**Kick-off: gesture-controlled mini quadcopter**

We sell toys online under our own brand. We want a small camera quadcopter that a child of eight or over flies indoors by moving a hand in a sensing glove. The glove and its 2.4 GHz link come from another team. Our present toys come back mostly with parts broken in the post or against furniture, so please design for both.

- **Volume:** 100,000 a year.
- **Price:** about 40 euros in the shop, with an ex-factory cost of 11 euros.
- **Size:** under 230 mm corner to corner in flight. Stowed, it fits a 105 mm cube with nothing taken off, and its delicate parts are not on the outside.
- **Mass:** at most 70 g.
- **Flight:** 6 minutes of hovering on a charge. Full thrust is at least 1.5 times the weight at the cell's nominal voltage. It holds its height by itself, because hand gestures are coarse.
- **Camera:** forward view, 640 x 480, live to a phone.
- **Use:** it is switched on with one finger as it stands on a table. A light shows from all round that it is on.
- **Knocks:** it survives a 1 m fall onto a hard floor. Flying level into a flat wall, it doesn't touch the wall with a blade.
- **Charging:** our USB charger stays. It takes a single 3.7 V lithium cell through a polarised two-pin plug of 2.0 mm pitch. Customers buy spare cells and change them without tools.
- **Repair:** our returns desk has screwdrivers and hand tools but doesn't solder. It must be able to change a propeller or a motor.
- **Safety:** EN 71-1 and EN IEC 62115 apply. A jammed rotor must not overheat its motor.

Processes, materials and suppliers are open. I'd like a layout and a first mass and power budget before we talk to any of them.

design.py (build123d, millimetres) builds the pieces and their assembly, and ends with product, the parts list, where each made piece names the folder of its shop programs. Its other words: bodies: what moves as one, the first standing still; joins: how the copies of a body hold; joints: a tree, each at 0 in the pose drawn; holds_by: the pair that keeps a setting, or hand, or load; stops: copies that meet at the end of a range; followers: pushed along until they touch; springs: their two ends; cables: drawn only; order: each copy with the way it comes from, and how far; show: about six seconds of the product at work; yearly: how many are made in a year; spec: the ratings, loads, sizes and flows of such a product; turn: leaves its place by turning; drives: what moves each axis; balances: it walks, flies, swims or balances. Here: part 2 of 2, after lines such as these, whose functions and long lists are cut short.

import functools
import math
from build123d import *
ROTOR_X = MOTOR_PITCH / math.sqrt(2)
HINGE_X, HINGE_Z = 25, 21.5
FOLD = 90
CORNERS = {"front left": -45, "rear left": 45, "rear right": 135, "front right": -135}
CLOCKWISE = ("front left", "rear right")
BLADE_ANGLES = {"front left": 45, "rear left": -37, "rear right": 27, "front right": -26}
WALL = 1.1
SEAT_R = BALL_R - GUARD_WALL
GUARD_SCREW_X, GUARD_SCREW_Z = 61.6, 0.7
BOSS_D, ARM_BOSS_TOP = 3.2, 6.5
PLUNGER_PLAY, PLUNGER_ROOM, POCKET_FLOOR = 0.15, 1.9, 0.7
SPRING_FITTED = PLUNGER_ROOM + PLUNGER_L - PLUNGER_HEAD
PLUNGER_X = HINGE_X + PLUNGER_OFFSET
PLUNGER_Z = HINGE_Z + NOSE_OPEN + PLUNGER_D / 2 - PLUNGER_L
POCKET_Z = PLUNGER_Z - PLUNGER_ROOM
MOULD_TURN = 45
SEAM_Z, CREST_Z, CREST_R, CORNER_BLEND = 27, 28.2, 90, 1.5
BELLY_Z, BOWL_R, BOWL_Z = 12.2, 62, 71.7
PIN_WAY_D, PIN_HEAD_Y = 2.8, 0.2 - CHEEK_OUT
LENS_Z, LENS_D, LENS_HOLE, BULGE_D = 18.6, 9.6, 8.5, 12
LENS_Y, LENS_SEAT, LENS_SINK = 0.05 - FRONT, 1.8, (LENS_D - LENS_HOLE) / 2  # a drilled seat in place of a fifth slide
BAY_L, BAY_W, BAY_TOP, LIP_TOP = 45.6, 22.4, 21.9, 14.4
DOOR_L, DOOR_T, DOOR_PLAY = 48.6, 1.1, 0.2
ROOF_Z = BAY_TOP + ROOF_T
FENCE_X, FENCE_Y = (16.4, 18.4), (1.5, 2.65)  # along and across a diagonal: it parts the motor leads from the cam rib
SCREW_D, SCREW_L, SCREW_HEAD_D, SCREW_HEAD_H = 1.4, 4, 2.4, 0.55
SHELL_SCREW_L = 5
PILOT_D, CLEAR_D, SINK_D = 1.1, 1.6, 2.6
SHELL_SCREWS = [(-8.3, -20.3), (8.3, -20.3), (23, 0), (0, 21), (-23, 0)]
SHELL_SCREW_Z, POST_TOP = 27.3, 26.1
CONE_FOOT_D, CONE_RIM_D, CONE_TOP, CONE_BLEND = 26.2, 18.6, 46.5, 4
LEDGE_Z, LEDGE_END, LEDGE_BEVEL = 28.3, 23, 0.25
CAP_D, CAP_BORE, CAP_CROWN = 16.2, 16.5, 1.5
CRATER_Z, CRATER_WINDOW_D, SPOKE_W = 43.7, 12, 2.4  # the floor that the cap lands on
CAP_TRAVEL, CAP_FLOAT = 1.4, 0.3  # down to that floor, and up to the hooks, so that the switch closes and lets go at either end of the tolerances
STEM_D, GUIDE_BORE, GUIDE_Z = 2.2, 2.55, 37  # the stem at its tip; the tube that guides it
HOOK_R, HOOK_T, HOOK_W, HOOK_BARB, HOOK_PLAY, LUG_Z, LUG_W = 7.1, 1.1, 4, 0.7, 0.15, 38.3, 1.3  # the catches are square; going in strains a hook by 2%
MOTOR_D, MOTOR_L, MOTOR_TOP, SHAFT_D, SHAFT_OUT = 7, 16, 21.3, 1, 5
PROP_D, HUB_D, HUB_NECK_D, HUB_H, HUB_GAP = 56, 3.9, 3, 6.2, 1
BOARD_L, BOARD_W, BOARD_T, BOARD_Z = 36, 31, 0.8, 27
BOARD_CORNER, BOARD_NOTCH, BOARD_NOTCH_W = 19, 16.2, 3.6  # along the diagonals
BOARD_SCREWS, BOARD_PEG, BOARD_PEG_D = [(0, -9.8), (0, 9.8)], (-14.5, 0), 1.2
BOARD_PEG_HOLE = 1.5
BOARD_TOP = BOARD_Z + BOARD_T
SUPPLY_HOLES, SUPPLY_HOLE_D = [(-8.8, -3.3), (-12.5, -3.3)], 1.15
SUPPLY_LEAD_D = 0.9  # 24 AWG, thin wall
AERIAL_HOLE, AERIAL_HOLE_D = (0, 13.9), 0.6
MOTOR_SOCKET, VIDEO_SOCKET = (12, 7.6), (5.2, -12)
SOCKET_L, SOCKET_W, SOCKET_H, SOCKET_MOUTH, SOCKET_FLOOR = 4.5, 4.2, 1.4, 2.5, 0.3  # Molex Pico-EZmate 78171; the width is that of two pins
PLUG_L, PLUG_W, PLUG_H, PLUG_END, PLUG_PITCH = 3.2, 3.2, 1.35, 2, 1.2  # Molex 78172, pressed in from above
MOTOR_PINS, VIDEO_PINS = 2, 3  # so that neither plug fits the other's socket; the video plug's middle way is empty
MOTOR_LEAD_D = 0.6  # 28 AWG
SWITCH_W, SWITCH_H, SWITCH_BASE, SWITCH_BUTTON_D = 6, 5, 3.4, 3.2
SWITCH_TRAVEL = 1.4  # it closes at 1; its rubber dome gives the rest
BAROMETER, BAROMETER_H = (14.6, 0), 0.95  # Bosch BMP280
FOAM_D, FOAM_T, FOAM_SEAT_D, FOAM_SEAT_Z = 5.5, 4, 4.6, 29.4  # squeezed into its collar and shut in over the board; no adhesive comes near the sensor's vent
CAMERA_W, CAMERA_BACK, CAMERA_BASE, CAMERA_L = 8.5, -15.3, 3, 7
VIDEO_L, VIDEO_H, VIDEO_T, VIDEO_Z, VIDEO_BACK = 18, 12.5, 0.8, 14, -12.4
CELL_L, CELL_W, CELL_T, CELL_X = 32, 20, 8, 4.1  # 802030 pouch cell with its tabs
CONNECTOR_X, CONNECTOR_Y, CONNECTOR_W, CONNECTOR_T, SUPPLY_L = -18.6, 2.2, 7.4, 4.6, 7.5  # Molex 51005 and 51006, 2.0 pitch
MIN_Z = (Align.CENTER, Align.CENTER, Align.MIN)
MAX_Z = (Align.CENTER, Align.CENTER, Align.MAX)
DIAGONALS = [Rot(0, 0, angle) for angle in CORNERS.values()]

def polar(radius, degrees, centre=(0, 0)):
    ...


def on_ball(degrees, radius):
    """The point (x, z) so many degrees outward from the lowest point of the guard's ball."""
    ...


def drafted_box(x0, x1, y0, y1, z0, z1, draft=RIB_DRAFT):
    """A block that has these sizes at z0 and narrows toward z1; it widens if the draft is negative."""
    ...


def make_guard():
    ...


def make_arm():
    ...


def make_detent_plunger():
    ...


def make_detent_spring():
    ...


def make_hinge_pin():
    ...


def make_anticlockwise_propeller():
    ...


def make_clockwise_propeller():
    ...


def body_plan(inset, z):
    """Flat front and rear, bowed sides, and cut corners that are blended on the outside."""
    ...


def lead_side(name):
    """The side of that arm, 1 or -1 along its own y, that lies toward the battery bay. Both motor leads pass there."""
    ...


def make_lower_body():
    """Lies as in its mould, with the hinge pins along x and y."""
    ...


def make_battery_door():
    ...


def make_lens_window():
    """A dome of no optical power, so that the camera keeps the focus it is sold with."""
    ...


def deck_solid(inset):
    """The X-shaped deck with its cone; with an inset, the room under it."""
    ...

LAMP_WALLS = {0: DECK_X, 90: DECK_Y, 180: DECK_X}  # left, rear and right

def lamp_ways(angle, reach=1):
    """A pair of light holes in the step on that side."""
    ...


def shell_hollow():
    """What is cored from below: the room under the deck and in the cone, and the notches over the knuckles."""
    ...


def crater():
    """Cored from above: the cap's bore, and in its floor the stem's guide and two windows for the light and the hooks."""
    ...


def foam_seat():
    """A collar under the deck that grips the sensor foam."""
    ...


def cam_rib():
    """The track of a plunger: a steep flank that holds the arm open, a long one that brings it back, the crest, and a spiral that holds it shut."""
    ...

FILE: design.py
@functools.cache
def make_top_shell():
    with BuildPart() as shell:
        with BuildSketch(Plane.XY.offset(SEAM_Z)):  # ledges inside the four walls
            add(body_plan(WALL + 0.15, 0))
            Rectangle(2 * LEDGE_END, 2 * LEDGE_END, rotation=45, mode=Mode.INTERSECT)
        extrude(amount=LEDGE_Z - SEAM_Z)
        chamfer(shell.edges().group_by(Axis.Z)[-1], LEDGE_BEVEL)
        with BuildSketch(Plane.XY.offset(POST_TOP)):  # pads under the screws
            with Locations(*SHELL_SCREWS):
                Circle(BOSS_D / 2 + 0.15)
        extrude(amount=SEAM_Z - POST_TOP)
        add(deck_solid(0))
        add(shell_hollow(), mode=Mode.SUBTRACT)
        add(crater(), mode=Mode.SUBTRACT)
        add(foam_seat())
        with Locations(*DIAGONALS):
            add(cam_rib())
        with Locations(*[(x, y, LEDGE_Z) for x, y in SHELL_SCREWS]):
            CounterBoreHole(CLEAR_D / 2, SINK_D / 2, LEDGE_Z - SHELL_SCREW_Z, LEDGE_Z - POST_TOP)
        add([lamp_ways(angle) for angle in LAMP_WALLS], mode=Mode.SUBTRACT)
    return shell.part


def make_light_cap():
    """The lit cap of the cone is the power button: its stem stands on the switch, its skirt lands on the crater's floor, and two hooks keep it in."""
    r, foot, skirt = CAP_D / 2, BOARD_TOP + SWITCH_H, CRATER_Z + CAP_TRAVEL
    edge, top = CONE_TOP, CONE_TOP + CAP_CROWN
    stem, catch, back = STEM_D / 2, LUG_Z - CAP_FLOAT, HOOK_R - HOOK_T
    with BuildPart() as hook:
        with BuildSketch(Plane.XZ):
            Polygon((back - 0.1, edge), (back, catch - 1.8), (HOOK_R - 0.1, catch - 1.8), (HOOK_R + HOOK_BARB, catch - 0.25), (HOOK_R + HOOK_BARB, catch), (HOOK_R, catch), (HOOK_R, skirt), (r - 0.5, skirt + 0.5), (r - 0.5, edge), align=None)
        extrude(amount=HOOK_W, both=True)
        add(drafted_box(0, r + 1, -HOOK_W / 2, HOOK_W / 2, top, foot), mode=Mode.INTERSECT)
    with BuildPart() as cap:
        with BuildSketch(Plane.XZ):
            with BuildLine():
                ThreePointArc((r - 0.03, edge), (r / 2, top - CAP_CROWN / 4), (0, top))
                Polyline((0, top), (0, foot), (stem - 0.2, foot), (stem, foot + 0.2), (stem + 0.14, top - WALL - 0.7), (1.9, top - WALL - 0.08))  # stem
                ThreePointArc((1.9, top - WALL - 0.08), (r / 2, top - CAP_CROWN / 4 - WALL), (r - WALL - 0.08, edge - WALL + 0.35))
                Polyline((r - WALL - 0.08, edge - WALL + 0.35), (r - WALL - 0.05, skirt), (r, skirt), (r - 0.03, edge))
            make_face()
        revolve(axis=Axis.Z)
        with PolarLocations(0, 2):
            add(hook.part)
    return cap.part


# ---------------------------------------------------------------- board and foam
def board_outline():
    with BuildSketch() as plan:
        Rectangle(BOARD_L, BOARD_W)
        Rectangle(2 * BOARD_CORNER, 2 * BOARD_CORNER, rotation=45, mode=Mode.INTERSECT)
        with PolarLocations(BOARD_NOTCH + 5, 4, 45):  # clear of the cam ribs
            RectangleRounded(10, BOARD_NOTCH_W, 1, mode=Mode.SUBTRACT)
    return plan.sketch


def make_flight_board():
    with BuildPart() as board:
        extrude(board_outline(), amount=BOARD_T)
        for places, d in ((BOARD_SCREWS, CLEAR_D), ([BOARD_PEG], BOARD_PEG_HOLE), (SUPPLY_HOLES, SUPPLY_HOLE_D), ([AERIAL_HOLE], AERIAL_HOLE_D)):
            with Locations(*places):
                Hole(d / 2)
    return board.part


def make_sensor_foam():  # bare open-cell foam, which the top shell presses over the pressure sensor against rotor wash and light
    with BuildPart() as foam:
        with BuildSketch():
            Circle(FOAM_D / 2)
        extrude(amount=FOAM_T)
    return foam.part


# ---------------------------------------------------------------- bought parts
def make_motor_stator():
    """Steel can, the tubular magnet on its sleeve with a bush at each end, and the brush cap; front face on z = 0."""
    with BuildPart() as stator:
        Cylinder(MOTOR_D / 2, MOTOR_L, align=MAX_Z)
        fillet(stator.edges().group_by(Axis.Z)[-1], 0.4)
        chamfer(stator.edges().group_by(Axis.Z)[0], 0.15)
        Cylinder(1.25, 0.5, align=MIN_Z)
        with BuildSketch(Plane.XZ):  # air gap, commutator room and bores
            Polygon((0, 0.5), (0.53, 0.5), (0.53, -1.2), (0.7, -1.2), (0.7, -9.8), (0.53, -9.8), (0.53, -11.3), (2.4, -11.3), (2.4, -0.6), (3.15, -0.6), (3.15, -12.9), (1.05, -12.9), (1.05, -14.8), (0, -14.8), align=None)
        revolve(axis=Axis.Z, mode=Mode.SUBTRACT)
        with PolarLocations(MOTOR_D * 0.3, 3, 90):
            Hole(0.35, 0.3)
    return stator.part


def make_motor_rotor():
    """Shaft, with the commutator and the self-supporting winding that hangs from its flange."""
    with BuildPart() as rotor:
        with BuildSketch(Plane.XZ):
            Polygon((0, SHAFT_OUT), (0.4, SHAFT_OUT), (SHAFT_D / 2, SHAFT_OUT - 0.1), (SHAFT_D / 2, -11.35), (0.9, -11.35), (0.9, -11.6), (2.58, -11.6), (2.58, -1.2), (2.98, -1.2), (2.98, -12.5), (0.9, -12.5), (0.9, -14.75), (0, -14.75), align=None)
        revolve(axis=Axis.Z)
    return rotor.part


def make_screw(length=SCREW_L):
    with BuildPart() as screw:
        Cylinder(SCREW_D / 2, length, align=MAX_Z)
        chamfer(screw.edges().group_by(Axis.Z)[0], 0.25)
        Cylinder(SCREW_HEAD_D / 2, SCREW_HEAD_H, align=MIN_Z)
        fillet(screw.edges().group_by(Axis.Z)[-1], 0.2)
        with Locations((0, 0, SCREW_HEAD_H)):  # cross recess
            Box(1.4, 0.3, 0.8, mode=Mode.SUBTRACT)
            Box(0.3, 1.4, 0.8, mode=Mode.SUBTRACT)
    return screw.part


def make_shell_screw():
    return make_screw(SHELL_SCREW_L)


def make_board_socket(pins=MOTOR_PINS):
    """Stands on the board, open above; the leads leave toward +x."""
    wider = (pins - MOTOR_PINS) * PLUG_PITCH
    with BuildPart() as socket:
        with Locations((SOCKET_MOUTH, 0, 0)):
            Box(SOCKET_L, SOCKET_W + wider, SOCKET_H, align=(Align.MAX, Align.CENTER, Align.MIN))
        with Locations((PLUG_END, 0, SOCKET_FLOOR)):
            Box(PLUG_L, PLUG_W + wider, SOCKET_H, align=(Align.MAX, Align.CENTER, Align.MIN), mode=Mode.SUBTRACT)
            Box(2, pins * PLUG_PITCH, SOCKET_H, align=MIN_Z, mode=Mode.SUBTRACT)
        with Locations((PLUG_END - PLUG_L, 0, SOCKET_FLOOR)):
            Box(0.8, 0.8, SOCKET_H, align=MIN_Z, mode=Mode.SUBTRACT)  # keyway
    return socket.part


def make_lead_plug(pins=MOTOR_PINS):
    wider = (pins - MOTOR_PINS) * PLUG_PITCH
    with BuildPart() as plug:
        with Locations((PLUG_END + 0.01, 0, SOCKET_FLOOR)):
            Box(PLUG_L + 0.02, PLUG_W + wider + 0.02, PLUG_H, align=(Align.MAX, Align.CENTER, Align.MIN))
        chamfer(plug.edges().group_by(Axis.Z)[0], 0.3)
        with Locations((PLUG_END - PLUG_L, 0, SOCKET_FLOOR + 0.3)):
            Box(0.7, 0.7, PLUG_H - 0.3, align=MIN_Z)  # key
    return plug.part


def make_video_socket():
    return make_board_socket(VIDEO_PINS)


def make_video_plug():
    return make_lead_plug(VIDEO_PINS)


def make_switch_body():
    with BuildPart() as body:
        Box(SWITCH_W, SWITCH_W, SWITCH_BASE, align=MIN_Z)
        chamfer(body.edges().filter_by(Axis.Z), 1)
        with Locations((0, 0, SWITCH_BASE)):
            Hole(SWITCH_BUTTON_D / 2 + 0.05, 1 + SWITCH_TRAVEL)
    return body.part


def make_switch_button():
    with BuildPart() as button:
        with Locations((0, 0, SWITCH_H)):
            Cylinder(SWITCH_BUTTON_D / 2, SWITCH_H - SWITCH_BASE + 1, align=MAX_Z)
    return button.part


def make_pressure_sensor():
    with BuildPart() as sensor:
        Box(2.5, 2, BAROMETER_H, align=MIN_Z)
        with Locations((0.7, 0.5, BAROMETER_H)):
            Hole(0.15, 0.3)  # vent
    return sensor.part


def make_camera():
    """Looks along +z from its back on z = 0."""
    with BuildPart() as camera:
        Box(CAMERA_W, CAMERA_W, CAMERA_BASE, align=MIN_Z)
        Cylinder(3.4, CAMERA_L - 0.6, align=MIN_Z)
        Cylinder(2.6, CAMERA_L, align=MIN_Z)
        with Locations((0, 0, CAMERA_L)):
            Cone(0.7, 1.7, 0.5, align=MAX_Z, mode=Mode.SUBTRACT)
    return camera.part


def make_video_board():
    with BuildPart() as board:
        Box(VIDEO_L, VIDEO_H, VIDEO_T, align=MIN_Z)
        for x, y, length, width, height in ((-4.2, -1.5, 7, 7, 0.9), (4.5, -2.5, 5, 4, 1.3), (6.2, 2.2, 3.2, 2.5, 0.8), (0, 4.2, 8, 2.6, 1)):  # Wi-Fi chip, flash, crystal, camera socket
            with Locations((x, y, VIDEO_T)):
                Box(length, width, height, align=MIN_Z)
    return board.part


def make_cell():
    with BuildPart() as cell:
        Box(CELL_L, CELL_W, CELL_T, align=MIN_Z)
        fillet(cell.edges().filter_by(Axis.X), 2.4)
        fillet(cell.faces().sort_by(Axis.X)[-1].edges(), 0.8)
    return cell.part


def make_supply_socket():
    """Lies on edge, with its mouth on y = 0, toward +y."""
    with BuildPart() as socket:
        Box(CONNECTOR_T, 4.5, CONNECTOR_W, align=(Align.CENTER, Align.MAX, Align.CENTER))
        Box(CONNECTOR_T - 1, SUPPLY_L, CONNECTOR_W - 1.8, align=(Align.CENTER, Align.MAX, Align.CENTER))
        Box(CONNECTOR_T - 1.4, 7, CONNECTOR_W - 1.6, mode=Mode.SUBTRACT)
        with Locations((CONNECTOR_T / 2, 0, 0)):
            Box(1.6, 7, 1.5, mode=Mode.SUBTRACT)  # keyway
    return socket.part


def make_cell_plug():
    with BuildPart() as plug:
        with Locations((0, -3.5, 0)):
            Box(CONNECTOR_T - 1.38, 6.5, CONNECTOR_W - 1.58, align=(Align.CENTER, Align.MIN, Align.CENTER))
        chamfer(plug.faces().sort_by(Axis.Y)[0].edges(), 0.4)
        with Locations((CONNECTOR_T / 2 - 0.5, 0, 0)):
            Box(0.8, 6, 1.4)  # key
    return plug.part


def outward(name):
    """The signs of x and y at that corner."""
    return [math.copysign(1, v) for v in polar(1, CORNERS[name])]


SOCKETS = [*[(x * MOTOR_SOCKET[0], y * MOTOR_SOCKET[1], 90 - 90 * x) for x, y in map(outward, CORNERS)], (*VIDEO_SOCKET, -90)]  # x, y and the way that the leads leave
*AT_MOTOR_SOCKETS, AT_VIDEO_SOCKET = [Location((x, y, BOARD_TOP), (0, 0, angle)) for x, y, angle in SOCKETS]
CONNECTOR = Pos(CONNECTOR_X, CONNECTOR_Y, BELLY_Z + DOOR_T + CONNECTOR_W / 2)


def rotor_place(name, z):
    return Location((*polar(ROTOR_X, CORNERS[name]), z), (0, 0, BLADE_ANGLES[name]))


if __name__ == "__main__":
    arm, guard, screw, shell_screw = make_arm(), make_guard(), make_screw(), make_shell_screw()
    clockwise, anticlockwise = make_clockwise_propeller(), make_anticlockwise_propeller()
    stator, rotor, socket, plug = make_motor_stator(), make_motor_rotor(), make_board_socket(), make_lead_plug()
    pin, plunger, spring = make_hinge_pin(), make_detent_plunger(), make_detent_spring()
    assembly = Compound(children=[
        Rot(0, 0, -MOULD_TURN) * make_lower_body(),  # Lower body-1
        Location() * make_top_shell(),  # Top shell-1
        Location() * make_light_cap(),  # Light cap-1
        Location() * make_battery_door(),  # Battery door-1
        Location((0, LENS_Y, LENS_Z), (90, 0, 0)) * make_lens_window(),  # Lens window-1
        *[turn * arm for turn in DIAGONALS],  # Arm
        *[turn * guard for turn in DIAGONALS],  # Guard
        *[turn * Location((HINGE_X, PIN_HEAD_Y, HINGE_Z), (90, 0, 0)) * pin for turn in DIAGONALS],  # Hinge pin
        *[turn * Pos(PLUNGER_X, 0, PLUNGER_Z) * plunger for turn in DIAGONALS],  # Detent plunger
        *[turn * Pos(PLUNGER_X, 0, POCKET_Z) * spring for turn in DIAGONALS],  # Detent spring
        *[turn * Pos(ROTOR_X, 0, MOTOR_TOP) * stator for turn in DIAGONALS],  # Motor stator
        *[rotor_place(name, MOTOR_TOP) * rotor for name in CORNERS],  # Motor rotor
        rotor_place("front left", MOTOR_TOP + HUB_GAP) * clockwise,  # White clockwise propeller-1
        rotor_place("rear left", MOTOR_TOP + HUB_GAP) * anticlockwise,  # Black anticlockwise propeller-1
        rotor_place("rear right", MOTOR_TOP + HUB_GAP) * clockwise,  # Black clockwise propeller-1
        rotor_place("front right", MOTOR_TOP + HUB_GAP) * anticlockwise,  # White anticlockwise propeller-1
        Pos(0, 0, BOARD_Z) * make_flight_board(),  # Flight board-1
        Pos(*BAROMETER, BOARD_TOP) * make_pressure_sensor(),  # Pressure sensor-1
        Pos(*BAROMETER, BOARD_TOP) * make_sensor_foam(),  # Sensor foam-1
        Pos(0, 0, BOARD_TOP) * make_switch_body(),  # Switch body-1
        Pos(0, 0, BOARD_TOP) * make_switch_button(),  # Switch button-1
        *[place * socket for place in AT_MOTOR_SOCKETS],  # Board socket
        *[place * plug for place in AT_MOTOR_SOCKETS],  # Lead plug
        AT_VIDEO_SOCKET * make_video_socket(),  # Video socket-1
        AT_VIDEO_SOCKET * make_video_plug(),  # Video plug-1
        Location((0, CAMERA_BACK, LENS_Z), (90, 0, 0)) * make_camera(),  # Camera-1
        Location((0, VIDEO_BACK, VIDEO_Z + VIDEO_H / 2), (90, 0, 0)) * make_video_board(),  # Video board-1
        Pos(CELL_X, 0, BELLY_Z + DOOR_T) * make_cell(),  # Cell-1
        CONNECTOR * make_cell_plug(),  # Cell plug-1
        CONNECTOR * make_supply_socket(),  # Supply socket-1
        *[turn * Location((GUARD_SCREW_X, 0, GUARD_SCREW_Z), (180, 0, 0)) * screw for turn in DIAGONALS],  # Screw
        *[Pos(x, y, BOARD_TOP) * screw for x, y in BOARD_SCREWS],  # Screw
        *[Pos(x, y, SHELL_SCREW_Z) * shell_screw for x, y in SHELL_SCREWS],  # Shell screw
    ])


def turned(name, x, y, z):
    """A point or direction of the arm at that corner, in the craft's frame."""
    c, s = polar(1, CORNERS[name])
    return [x * c - y * s, x * s + y * c, z]


def half_turn(start, end, way):
    """Points and directions along a half circle of a lead, which sets out that way."""
    middle, across = (Vector(start) + Vector(end)) / 2, (Vector(end) - Vector(start)) / 2
    out = Vector(way) * across.length
    return [(tuple(middle - across * c + out * s), tuple((across * s + out * c).normalized())) for c, s in (polar(1, angle) for angle in (0, 60, 120, 180))]


def motor_lead(name, side):
    """From the foot of the can, past the guard screw and along the channel; with its mate round the pin's bridge, through the knuckle's way and
    outside the fence; in a loop under the board's corner, and round the board's edge into its plug. The loop holds 8 mm of slack; folding takes 4."""
    arm, hand, (sx, sy) = f"{name} arm", lead_side(name), outward(name)
    apart = side * (MOTOR_LEAD_D / 2 + 0.03)

    def channel(degrees, y):
        x, z = on_ball(degrees, SEAT_R - 0.75)
        return (arm, (x, y, z), (-math.cos(math.radians(degrees)), 0, -math.sin(math.radians(degrees))))

    along_arm = [
        (arm, (ROTOR_X - 0.6, side, MOTOR_TOP - MOTOR_L), (0, 0, -1)),
        *[channel(degrees, side * y) for degrees, y in ((8.5, 1), (3.2, 2.05), (-4, 1), (-16, 0.6), (-28, 0.6), (-39.5, 0.4))],
        (arm, (HINGE_X + 1.9, 0.5 + 1.2 * apart, HINGE_Z - 6.7), (-0.65, 0.3, 0.7)),
        (arm, (HINGE_X - 0.4 - 0.5 * apart, 2 + 0.8 * apart, HINGE_Z - 4 - 0.4 * apart), (-0.6, 0.3, 0.75)),
        (arm, (HINGE_X - 2.5 - 0.85 * apart, LEAD_Y, HINGE_Z - 1 - 0.55 * apart), (-0.55, 0.05, 0.85)),
        ("body", (FENCE_X[1] + 0.6 - 0.4 * apart, LEAD_Y + 0.35, LOOP_Z - 0.6 - 0.9 * apart), (-0.9, 0.05, 0.4)),
    ]
    edge, y, loop = BOARD_L / 2 - 0.8, MOTOR_SOCKET[1] - side * PLUG_PITCH / 2, LOOP_R + apart
    round_board = [
        *[((*polar(loop, angle, LOOP_CENTRE), LOOP_Z - drop * apart), (*polar(1, angle + 90), 0)) for angle, drop in ((150, 0.6), (210, 0), (270, 0))],
        *half_turn((edge, LOOP_CENTRE[1] - loop, LOOP_Z), (edge, y, PLUG_Z), (1, 0, 0)),
        ((MOTOR_SOCKET[0] + PLUG_END, y, PLUG_Z), (-1, 0, 0)),
    ]
    through = [[body, *(turned(name, v[0], hand * v[1], v[2]) for v in (p, t))] for body, p, t in along_arm]
    through += [["body", *([sx * v[0], sy * v[1], v[2]] for v in (p, t))] for p, t in round_board]
    colours = ("red", "blue") if name in CLOCKWISE else ("white", "black")
    return {"d": MOTOR_LEAD_D, "finish": f"{colours[side == hand]} pvc", "through": through}


def body_lead(d, finish, *way):
    return {"d": d, "finish": finish, "through": [["body", list(p), list(t)] for p, t in way]}


def supply_leads():
    """From the back of the supply socket, up through the open end of the bay's roof, and half round the peg's post into the flight board.
    The post takes a pull, and the loop lets the socket come 12 mm out of the bay."""
    x, back, z = CONNECTOR_X, CONNECTOR_Y - SUPPLY_L, ROOF_Z + 0.6
    leads = []
    for side, hole, finish in zip((1, -1), SUPPLY_HOLES, ("red pvc", "black pvc")):
        rise = half_turn((x, back, LINE_Z + side), (x + 0.2 - side * 0.6, back, z), (0, -1, 0))
        round_post = [((*polar(3.7 + side / 2, angle, BOARD_PEG), z + lift), (*polar(1, angle - 90), lift)) for angle, lift in ((180, 0), (120, 0), (60, 0), (10, 0.1))]
        leads.append(body_lead(SUPPLY_LEAD_D, finish, *rise, *round_post, ((*hole, BOARD_Z + 0.7), UP)))
    return leads


def video_lead(side, finish):
    """From the face of the video board, round the front edge of the flight board, into its plug."""
    x, edge, low = VIDEO_SOCKET[0] + side * PLUG_PITCH, 0.5 - BOARD_W / 2, BOARD_Z - 1.8
    ends = ((x, VIDEO_BACK - VIDEO_T, low), (0, -1, 0)), ((x, VIDEO_SOCKET[1] - PLUG_END, PLUG_Z), (0, 1, 0))
    return body_lead(0.4, finish, ends[0], *half_turn((x, edge, low), (x, edge, PLUG_Z), (0, -1, 0)), ends[1])


PROPELLERS = {"front left": "White clockwise propeller-1", "rear left": "Black anticlockwise propeller-1", "rear right": "Black clockwise propeller-1", "front right": "White anticlockwise propeller-1"}
ARMS = list(enumerate(CORNERS, 1))
MOTOR = "coreless motor 7 x 16, shaft 1, 3.7 V, 50000 rpm, 2.2 A, 28 AWG leads"
SWITCH = "long-travel tactile switch 6 x 6 x 5 with a silicone dome, surface mount, 3.5 N"
BLACK = "#26272a plastic"
UP, DOWN = [0, 0, 1], [0, 0, -1]
LINE_Z = BELLY_Z + DOOR_T + CONNECTOR_W / 2
PLUG_Z = BOARD_TOP + SOCKET_FLOOR + PLUG_H / 2
LEAD_Y = 2.65  # across the knuckle, in the middle of its way
LOOP_CENTRE, LOOP_R, LOOP_Z = (15.65, 7.4), 2.5, 24.7

product = {
    "name": "Folding glove-controlled camera quadcopter",
    "yearly": 100000,
    "pieces": {
        "Lower body": {"folder": "lower_body", "material": "ABS", "finish": BLACK},
        "Top shell": {"folder": "top_shell", "material": "ABS", "finish": BLACK},
        "Light cap": {"folder": "light_cap", "material": "PC", "finish": "#b4b6b8 plastic"},
        "Battery door": {"folder": "battery_door", "material": "ABS", "finish": BLACK},
        "Lens window": {"folder": "lens_window", "material": "PC", "finish": "clear"},
        "Arm": {"folder": "arm", "material": "PA6", "finish": BLACK},
        "Guard": {"folder": "guard", "material": "PA6", "finish": BLACK},
        "Hinge pin": {"folder": "hinge_pin", "material": "bolt steel 23MnB4", "finish": "nickel"},
        "Detent plunger": {"folder": "detent_plunger", "material": "acetal (POM)", "finish": BLACK},
        "Detent spring": {"folder": "detent_spring", "material": "spring steel", "finish": "steel"},
        "White clockwise propeller": {"folder": "clockwise_propeller", "material": "PA6", "finish": "white plastic"},
        "Black clockwise propeller": {"folder": "clockwise_propeller", "material": "PA6", "finish": BLACK},
        "White anticlockwise propeller": {"folder": "anticlockwise_propeller", "material": "PA6", "finish": "white plastic"},
        "Black anticlockwise propeller": {"folder": "anticlockwise_propeller", "material": "PA6", "finish": BLACK},
        "Flight board": {"folder": "flight_board", "material": "FR4", "finish": "green"},
        "Sensor foam": {"folder": "sensor_foam", "material": "foam", "finish": "black foam"},
        "Motor stator": {"bought": MOTOR, "material": "steel, nickel plated", "finish": "nickel", "grams": 2.2},
        "Motor rotor": {"bought": MOTOR, "material": "stainless steel", "finish": "steel", "grams": 0.5},
        "Switch body": {"bought": SWITCH, "material": "PA6", "finish": "black plastic", "grams": 0.15},
        "Switch button": {"bought": SWITCH, "material": "PA6", "finish": "white plastic", "grams": 0.03},
        "Pressure sensor": {"bought": "BMP280 air pressure sensor, LGA 2.5 x 2, 3 V", "material": "stainless steel", "finish": "steel", "grams": 0.01},
        "Board socket": {"bought": "Molex Pico-EZmate 78171-0002 socket, 2 pins, 1.2 pitch, 3 A", "material": "PA6", "finish": "black plastic", "grams": 0.04},
        "Lead plug": {"bought": "Molex Pico-EZmate 78172-0002 plug, 2 pins, 1.2 pitch, 3 A", "material": "PA6", "finish": "black plastic", "grams": 0.03},
        "Video socket": {"bought": "Molex Pico-EZmate 78171-0003 socket, 3 pins, 1.2 pitch, 2 A", "material": "PA6", "finish": "black plastic", "grams": 0.05},
        "Video plug": {"bought": "Molex Pico-EZmate 78172-0003 plug, 3 pins, 1.2 pitch, 2 A", "material": "PA6", "finish": "black plastic", "grams": 0.04},
        "Camera": {"bought": "camera module 640 x 480, 8.5 x 8.5 x 7, with flat tail", "material": "PC", "finish": "silver plastic", "grams": 0.6},
        "Video board": {"bought": "Wi-Fi video circuit board 480p, 3.7 V 0.7 W, with wire aerial", "material": "FR4", "finish": "green", "grams": 1.5},
        "Cell": {"bought": "lithium polymer pouch cell 802030, 3.7 V, 400 mAh, 25C, with protection board and leads", "material": "foil pouch, lithium polymer", "finish": "silver foil", "grams": 11},
        "Cell plug": {"bought": "Molex 51005-0200 plug, 2 pins, 2.0 pitch", "material": "PA6", "finish": "white plastic", "grams": 0.2},
        "Supply socket": {"bought": "Molex 51006-0200 socket, 2 pins, 2.0 pitch", "material": "PA6", "finish": "white plastic", "grams": 0.25},
        **{name: {"bought": f"thread-forming screw for plastics 1.4 x {length}, flat pan head 2.4, cross recess", "material": "steel", "finish": "nickel", "grams": 0.06,
                  "threads": [{"male": True, "d": SCREW_D, "pitch": -0.45, "from": [0, 0, 0], "to": [0, 0, -length]}]} for name, length in (("Screw", SCREW_L), ("Shell screw", SHELL_SCREW_L))},
    },
    "bodies": {
        "body": ["Lower body-1"],
        "cap": ["Light cap-1"],
        "switch button": ["Switch button-1"],
        **{f"{name} arm": [f"Arm-{k}", f"Guard-{k}", f"Motor stator-{k}", f"Screw-{k}", f"Detent spring-{k}"] for k, name in ARMS},
        **{f"{name} plunger": [f"Detent plunger-{k}"] for k, name in ARMS},
        **{f"{name} rotor": [f"Motor rotor-{k}", PROPELLERS[name]] for k, name in ARMS},
    },
    "joins": [
        ["Lens window-1", "Lower body-1", "glue"],
        ["Battery door-1", "Lower body-1", "snap"],
        ["Light cap-1", "Top shell-1", "snap"],
        ["Camera-1", "Lower body-1", "glue"],  # a dab of hot melt in its slot, which peels off for a change
        ["Video board-1", "Lower body-1", "glue"],  # likewise
        ["Pressure sensor-1", "Flight board-1", "solder"],
        ["Switch body-1", "Flight board-1", "solder"],
        ["Cell plug-1", "Supply socket-1", "press"],  # held by its contacts' friction; the pair lies loose on its leads in the end of the bay
        *[[f"Board socket-{k}", "Flight board-1", "solder"] for k, _ in ARMS],
        ["Video socket-1", "Flight board-1", "solder"],
        *[[f"Lead plug-{k}", f"Board socket-{k}", "press"] for k, _ in ARMS],  # friction locks that a hand undoes
        ["Video plug-1", "Video socket-1", "press"],  # likewise
        *[[f"Hinge pin-{k}", "Lower body-1", "press"] for k, _ in ARMS],
        *[[f"Motor stator-{k}", f"Arm-{k}", "press"] for k, _ in ARMS],
        *[[f"Guard-{k}", f"Arm-{k}", "press"] for k, _ in ARMS],  # the two pegs; its screw keeps it on
        *[[PROPELLERS[name], f"Motor rotor-{k}", "press"] for k, name in ARMS],
    ],
    "joints": [
        *[{"name": f"{name} fold", "type": "hinge", "on": "body", "moves": f"{name} arm", "at": turned(name, HINGE_X, 0, HINGE_Z), "axis": turned(name, 0, -1, 0), "range": [0, FOLD],
           "holds_by": [f"Detent plunger-{k}", "Top shell-1"]} for k, name in ARMS],
        *[{"name": f"{name} detent", "type": "slide", "on": f"{name} arm", "moves": f"{name} plunger", "at": turned(name, PLUNGER_X, 0, PLUNGER_Z), "axis": UP, "range": [-PLUNGER_ROOM + 0.1, 0]} for _, name in ARMS],
        *[{"name": f"{name} spin", "type": "hinge", "on": f"{name} arm", "moves": f"{name} rotor", "at": turned(name, ROTOR_X, 0, MOTOR_TOP), "axis": DOWN if name in CLOCKWISE else UP} for _, name in ARMS],
        {"name": "power button", "type": "slide", "on": "body", "moves": "cap", "at": [0, 0, CRATER_Z], "axis": DOWN, "range": [-CAP_FLOAT, CAP_TRAVEL]},
        {"name": "switch", "type": "slide", "on": "body", "moves": "switch button", "at": [0, 0, BOARD_TOP + SWITCH_H], "axis": DOWN, "range": [0, SWITCH_TRAVEL]},
    ],
    "stops": [
        *[{"joint": f"{name} fold", "at": 0, "between": [f"Arm-{k}", "Lower body-1"]} for k, name in ARMS],
        *[{"joint": f"{name} fold", "at": FOLD, "between": [f"Arm-{k}", "Top shell-1"]} for k, name in ARMS],
        *[{"joint": "power button", "at": end, "between": ["Light cap-1", "Top shell-1"]} for end in (-CAP_FLOAT, CAP_TRAVEL)],
    ],
    "followers": [
        *[{"joint": f"{name} detent", "between": [f"Detent plunger-{k}", "Top shell-1"], "toward": 1} for k, name in ARMS],
        {"joint": "switch", "between": ["Switch button-1", "Light cap-1"], "toward": -1},
    ],
    "springs": [{"copy": f"Detent spring-{k}", "from": [f"{name} arm", turned(name, PLUNGER_X, 0, POCKET_Z)], "to": [f"{name} plunger", turned(name, PLUNGER_X, 0, POCKET_Z + SPRING_FITTED)]} for k, name in ARMS],
    # Direct drive: 0.7 N mm an ampere, 0.74 ohm. A rotor gives 0.3 N for 1.4 N mm at 24,000 rpm, and the arm and guard under it take a tenth back.
    # A hover takes 17,800 rpm, 0.75 N mm and 1.15 A. Full throttle, with 70 milliohm in the cell and its leads, gives 23,000 rpm, 1.85 A and 1.7 times
    # the weight on 3.7 V; on a fresh cell 25,000 rpm, 2.2 A and twice the weight. The peak is the bare motor's stall, which the controller ends within 0.1 s.
    "drives": [{"joint": f"{name} spin", "by": [f"Motor stator-{k}", f"Motor rotor-{k}"], "rated": 0.0013, "peak": 0.0034, "speed": 144000, "brake": False} for k, name in ARMS],
    "balances": True,
    # Cell: 3.7 V, 400 mAh, 10 A at most; 3 A in a hover (6.7 minutes), 7.7 to 9 A in bursts at full throttle, by two 24 AWG leads to the flight board.
    # Motor rail: the cell's 3.7 V on an inner plane. Each motor has two leads to its 3 A socket, a flyback diode, and a low-side MOSFET (5 A, 20 A in pulses)
    # on a 10 milliohm shunt, which an amplifier of gain 50 reads by two tracks of its own (0.5 V an ampere, to 5.9 A).
    # The controller samples it in every pulse, holds the motor to 2.2 A, and turns a blocked one off after 0.1 s.
    # Switched rail: 3.7 V, 0.3 A, from a P-MOSFET that the power button turns on and the controller holds on. It feeds the seven lamps and, by two leads and a three-pin plug, the video board (0.19 A).
    # Logic rail: 3.0 V, 40 mA, from a regulator on the switched rail: controller, current amplifier, inertial and pressure sensors (I2C), radio (SPI) with its 31 mm aerial.
    # The camera hangs on the video board by its flat tail. There are no brakes, encoders or emergency stop. The button counts only when it is held for a second,
    # so a knock does nothing; the controller then lets go of the switched rail, and the gate pull-downs keep all four motors off. The cell's own protection board is the fuse.
    "cables": [
        *[motor_lead(name, side) for _, name in ARMS for side in (1, -1)],
        *[body_lead(SUPPLY_LEAD_D, finish, ((CELL_X - CELL_L / 2, 8.5, LINE_Z + z), (-1, 0, 0)), ((CONNECTOR_X + 3.6, 8.8, LINE_Z + z), (-1, 0, 0)), ((CONNECTOR_X, CONNECTOR_Y + 3, LINE_Z + z), (0, -1, 0))) for finish, z in (("red pvc", 1), ("black pvc", -1))],
        *supply_leads(),
        video_lead(-1, "red pvc"),
        video_lead(1, "black pvc"),
        body_lead(0.3, "orange polyimide", ((0, CAMERA_BACK - 0.3, LENS_Z + CAMERA_W / 2), UP), ((0, VIDEO_BACK - VIDEO_T - 1, 24.6), (0, 1, 0))),
        body_lead(0.4, "white pvc", ((*AERIAL_HOLE, BOARD_TOP), UP), ((0, 12, 29.8), (0, -1, 0.3)), ((1.5, 9.2, 31.8), (0.7, -0.4, 0.4)), ((7.8, 4.4, 33), (0.5, -0.85, 0.1)),
                  ((7.6, -4.2, 33.6), (-0.5, -0.85, 0.1)), ((2, -8, 34.2), (-0.95, -0.3, 0.1))),  # 31 mm flight aerial, curled in the cone
        body_lead(0.4, "grey pvc", ((-7.5, VIDEO_BACK - VIDEO_T, 23.6), (0, -1, 0)), ((-4.5, -17.6, 24.8), (1, 0, 0.2)), ((3.5, -17.8, 25.2), (1, 0, 0)), ((5.4, -19.6, 25.3), (0, -1, 0)),
                  ((3.5, -21.4, 25.4), (-1, 0, 0)), ((-5, -21.4, 25.4), (-1, 0, 0))),  # quarter-wave Wi-Fi aerial, over the camera; its far end is free
    ],

    "order": [
        {"put": ["Lower body-1"]},
        {"put": ["Lens window-1"], "from": [0, -1, 0], "travel": 5},
        {"put": ["Camera-1", "Video board-1"], "from": UP, "travel": 20},
        *[step for k, name in ARMS for step in (
            {"group": f"{name} limb", "steps": [
                {"put": [f"Arm-{k}"]},
                {"put": [f"Motor stator-{k}", f"Motor rotor-{k}"], "from": UP, "travel": 15},
                {"put": [f"Guard-{k}"], "from": DOWN, "travel": 32},
                {"put": [f"Screw-{k}"], "from": DOWN, "travel": 8},
                {"put": [f"Detent spring-{k}"], "from": UP, "travel": 12},
                {"put": [f"Detent plunger-{k}"], "from": UP, "travel": 8}]},
            {"put": [f"@{name} limb"], "from": turned(name, 1, 0, 0), "travel": 15},
            {"put": [f"Hinge pin-{k}"], "from": turned(name, 0, -1, 0), "travel": 22})],
        {"group": "board", "steps": [
            {"put": ["Flight board-1"]},
            {"put": [*[f"Board socket-{k}" for k, _ in ARMS], "Video socket-1"], "from": UP, "travel": 5},
            {"put": ["Switch body-1", "Switch button-1"], "from": UP, "travel": 5},
            {"put": ["Pressure sensor-1"], "from": UP, "travel": 5}]},
        # The supply socket hangs on the board's leads, and goes down ahead of it through the open end of the bay's roof.
        {"put": ["Supply socket-1"], "path": [[0, -4.3, 0], [-1.3, 0, 0], [0, 0, 20]]},
        {"put": ["@board"], "from": UP, "travel": 12},  # the motor and video leads lie outward over the walls meanwhile
        {"put": ["Screw-5", "Screw-6"], "from": UP, "travel": 8},
        {"put": [*[f"Lead plug-{k}" for k, _ in ARMS], "Video plug-1"], "from": UP, "travel": 3},  # a fingertip presses each in; its slack then goes under the board's edge
        {"group": "top", "steps": [{"put": ["Top shell-1"]}, {"put": ["Light cap-1"], "from": UP, "travel": 15}, {"put": ["Sensor foam-1"], "from": DOWN, "travel": 8}]},
        {"put": ["@top"], "from": UP, "travel": 12},
        {"put": [f"Shell screw-{k}" for k in range(1, 6)], "from": UP, "travel": 10},
        {"put": list(PROPELLERS.values()), "from": UP, "travel": 10},
        {"put": ["Cell plug-1"], "path": [[0, 4, 0], [0, 0, -12]]},
        {"put": ["Cell-1"], "from": DOWN, "travel": 12},
        {"put": ["Battery door-1"], "turn": {"at": [0, -BAY_W / 2, BELLY_Z + WALL], "axis": [-1, 0, 0], "angle": 25}, "path": [[0, 2.5, -1.2], [0, 0, -12]]},
    ],
    "show": [
        {"move": {f"{name} spin": 90 for _, name in ARMS}, "seconds": 0.4},  # the blades are turned clear of each other for folding
        {"move": {f"{name} fold": FOLD for _, name in ARMS}, "seconds": 1.3},
        {"move": {f"{name} fold": 0 for _, name in ARMS}, "seconds": 1.3},
        {"move": {"power button": CAP_TRAVEL}, "seconds": 0.3},
        {"move": {"power button": 0}, "light": True, "seconds": 0.3},
        {"move": {f"{name} spin": 2880 for _, name in ARMS}, "seconds": 3, "steady": True},
    ],
    "spec": {"grams": 57, "volts": 3.7, "watts": 15, "run_hours": 0.1},
}
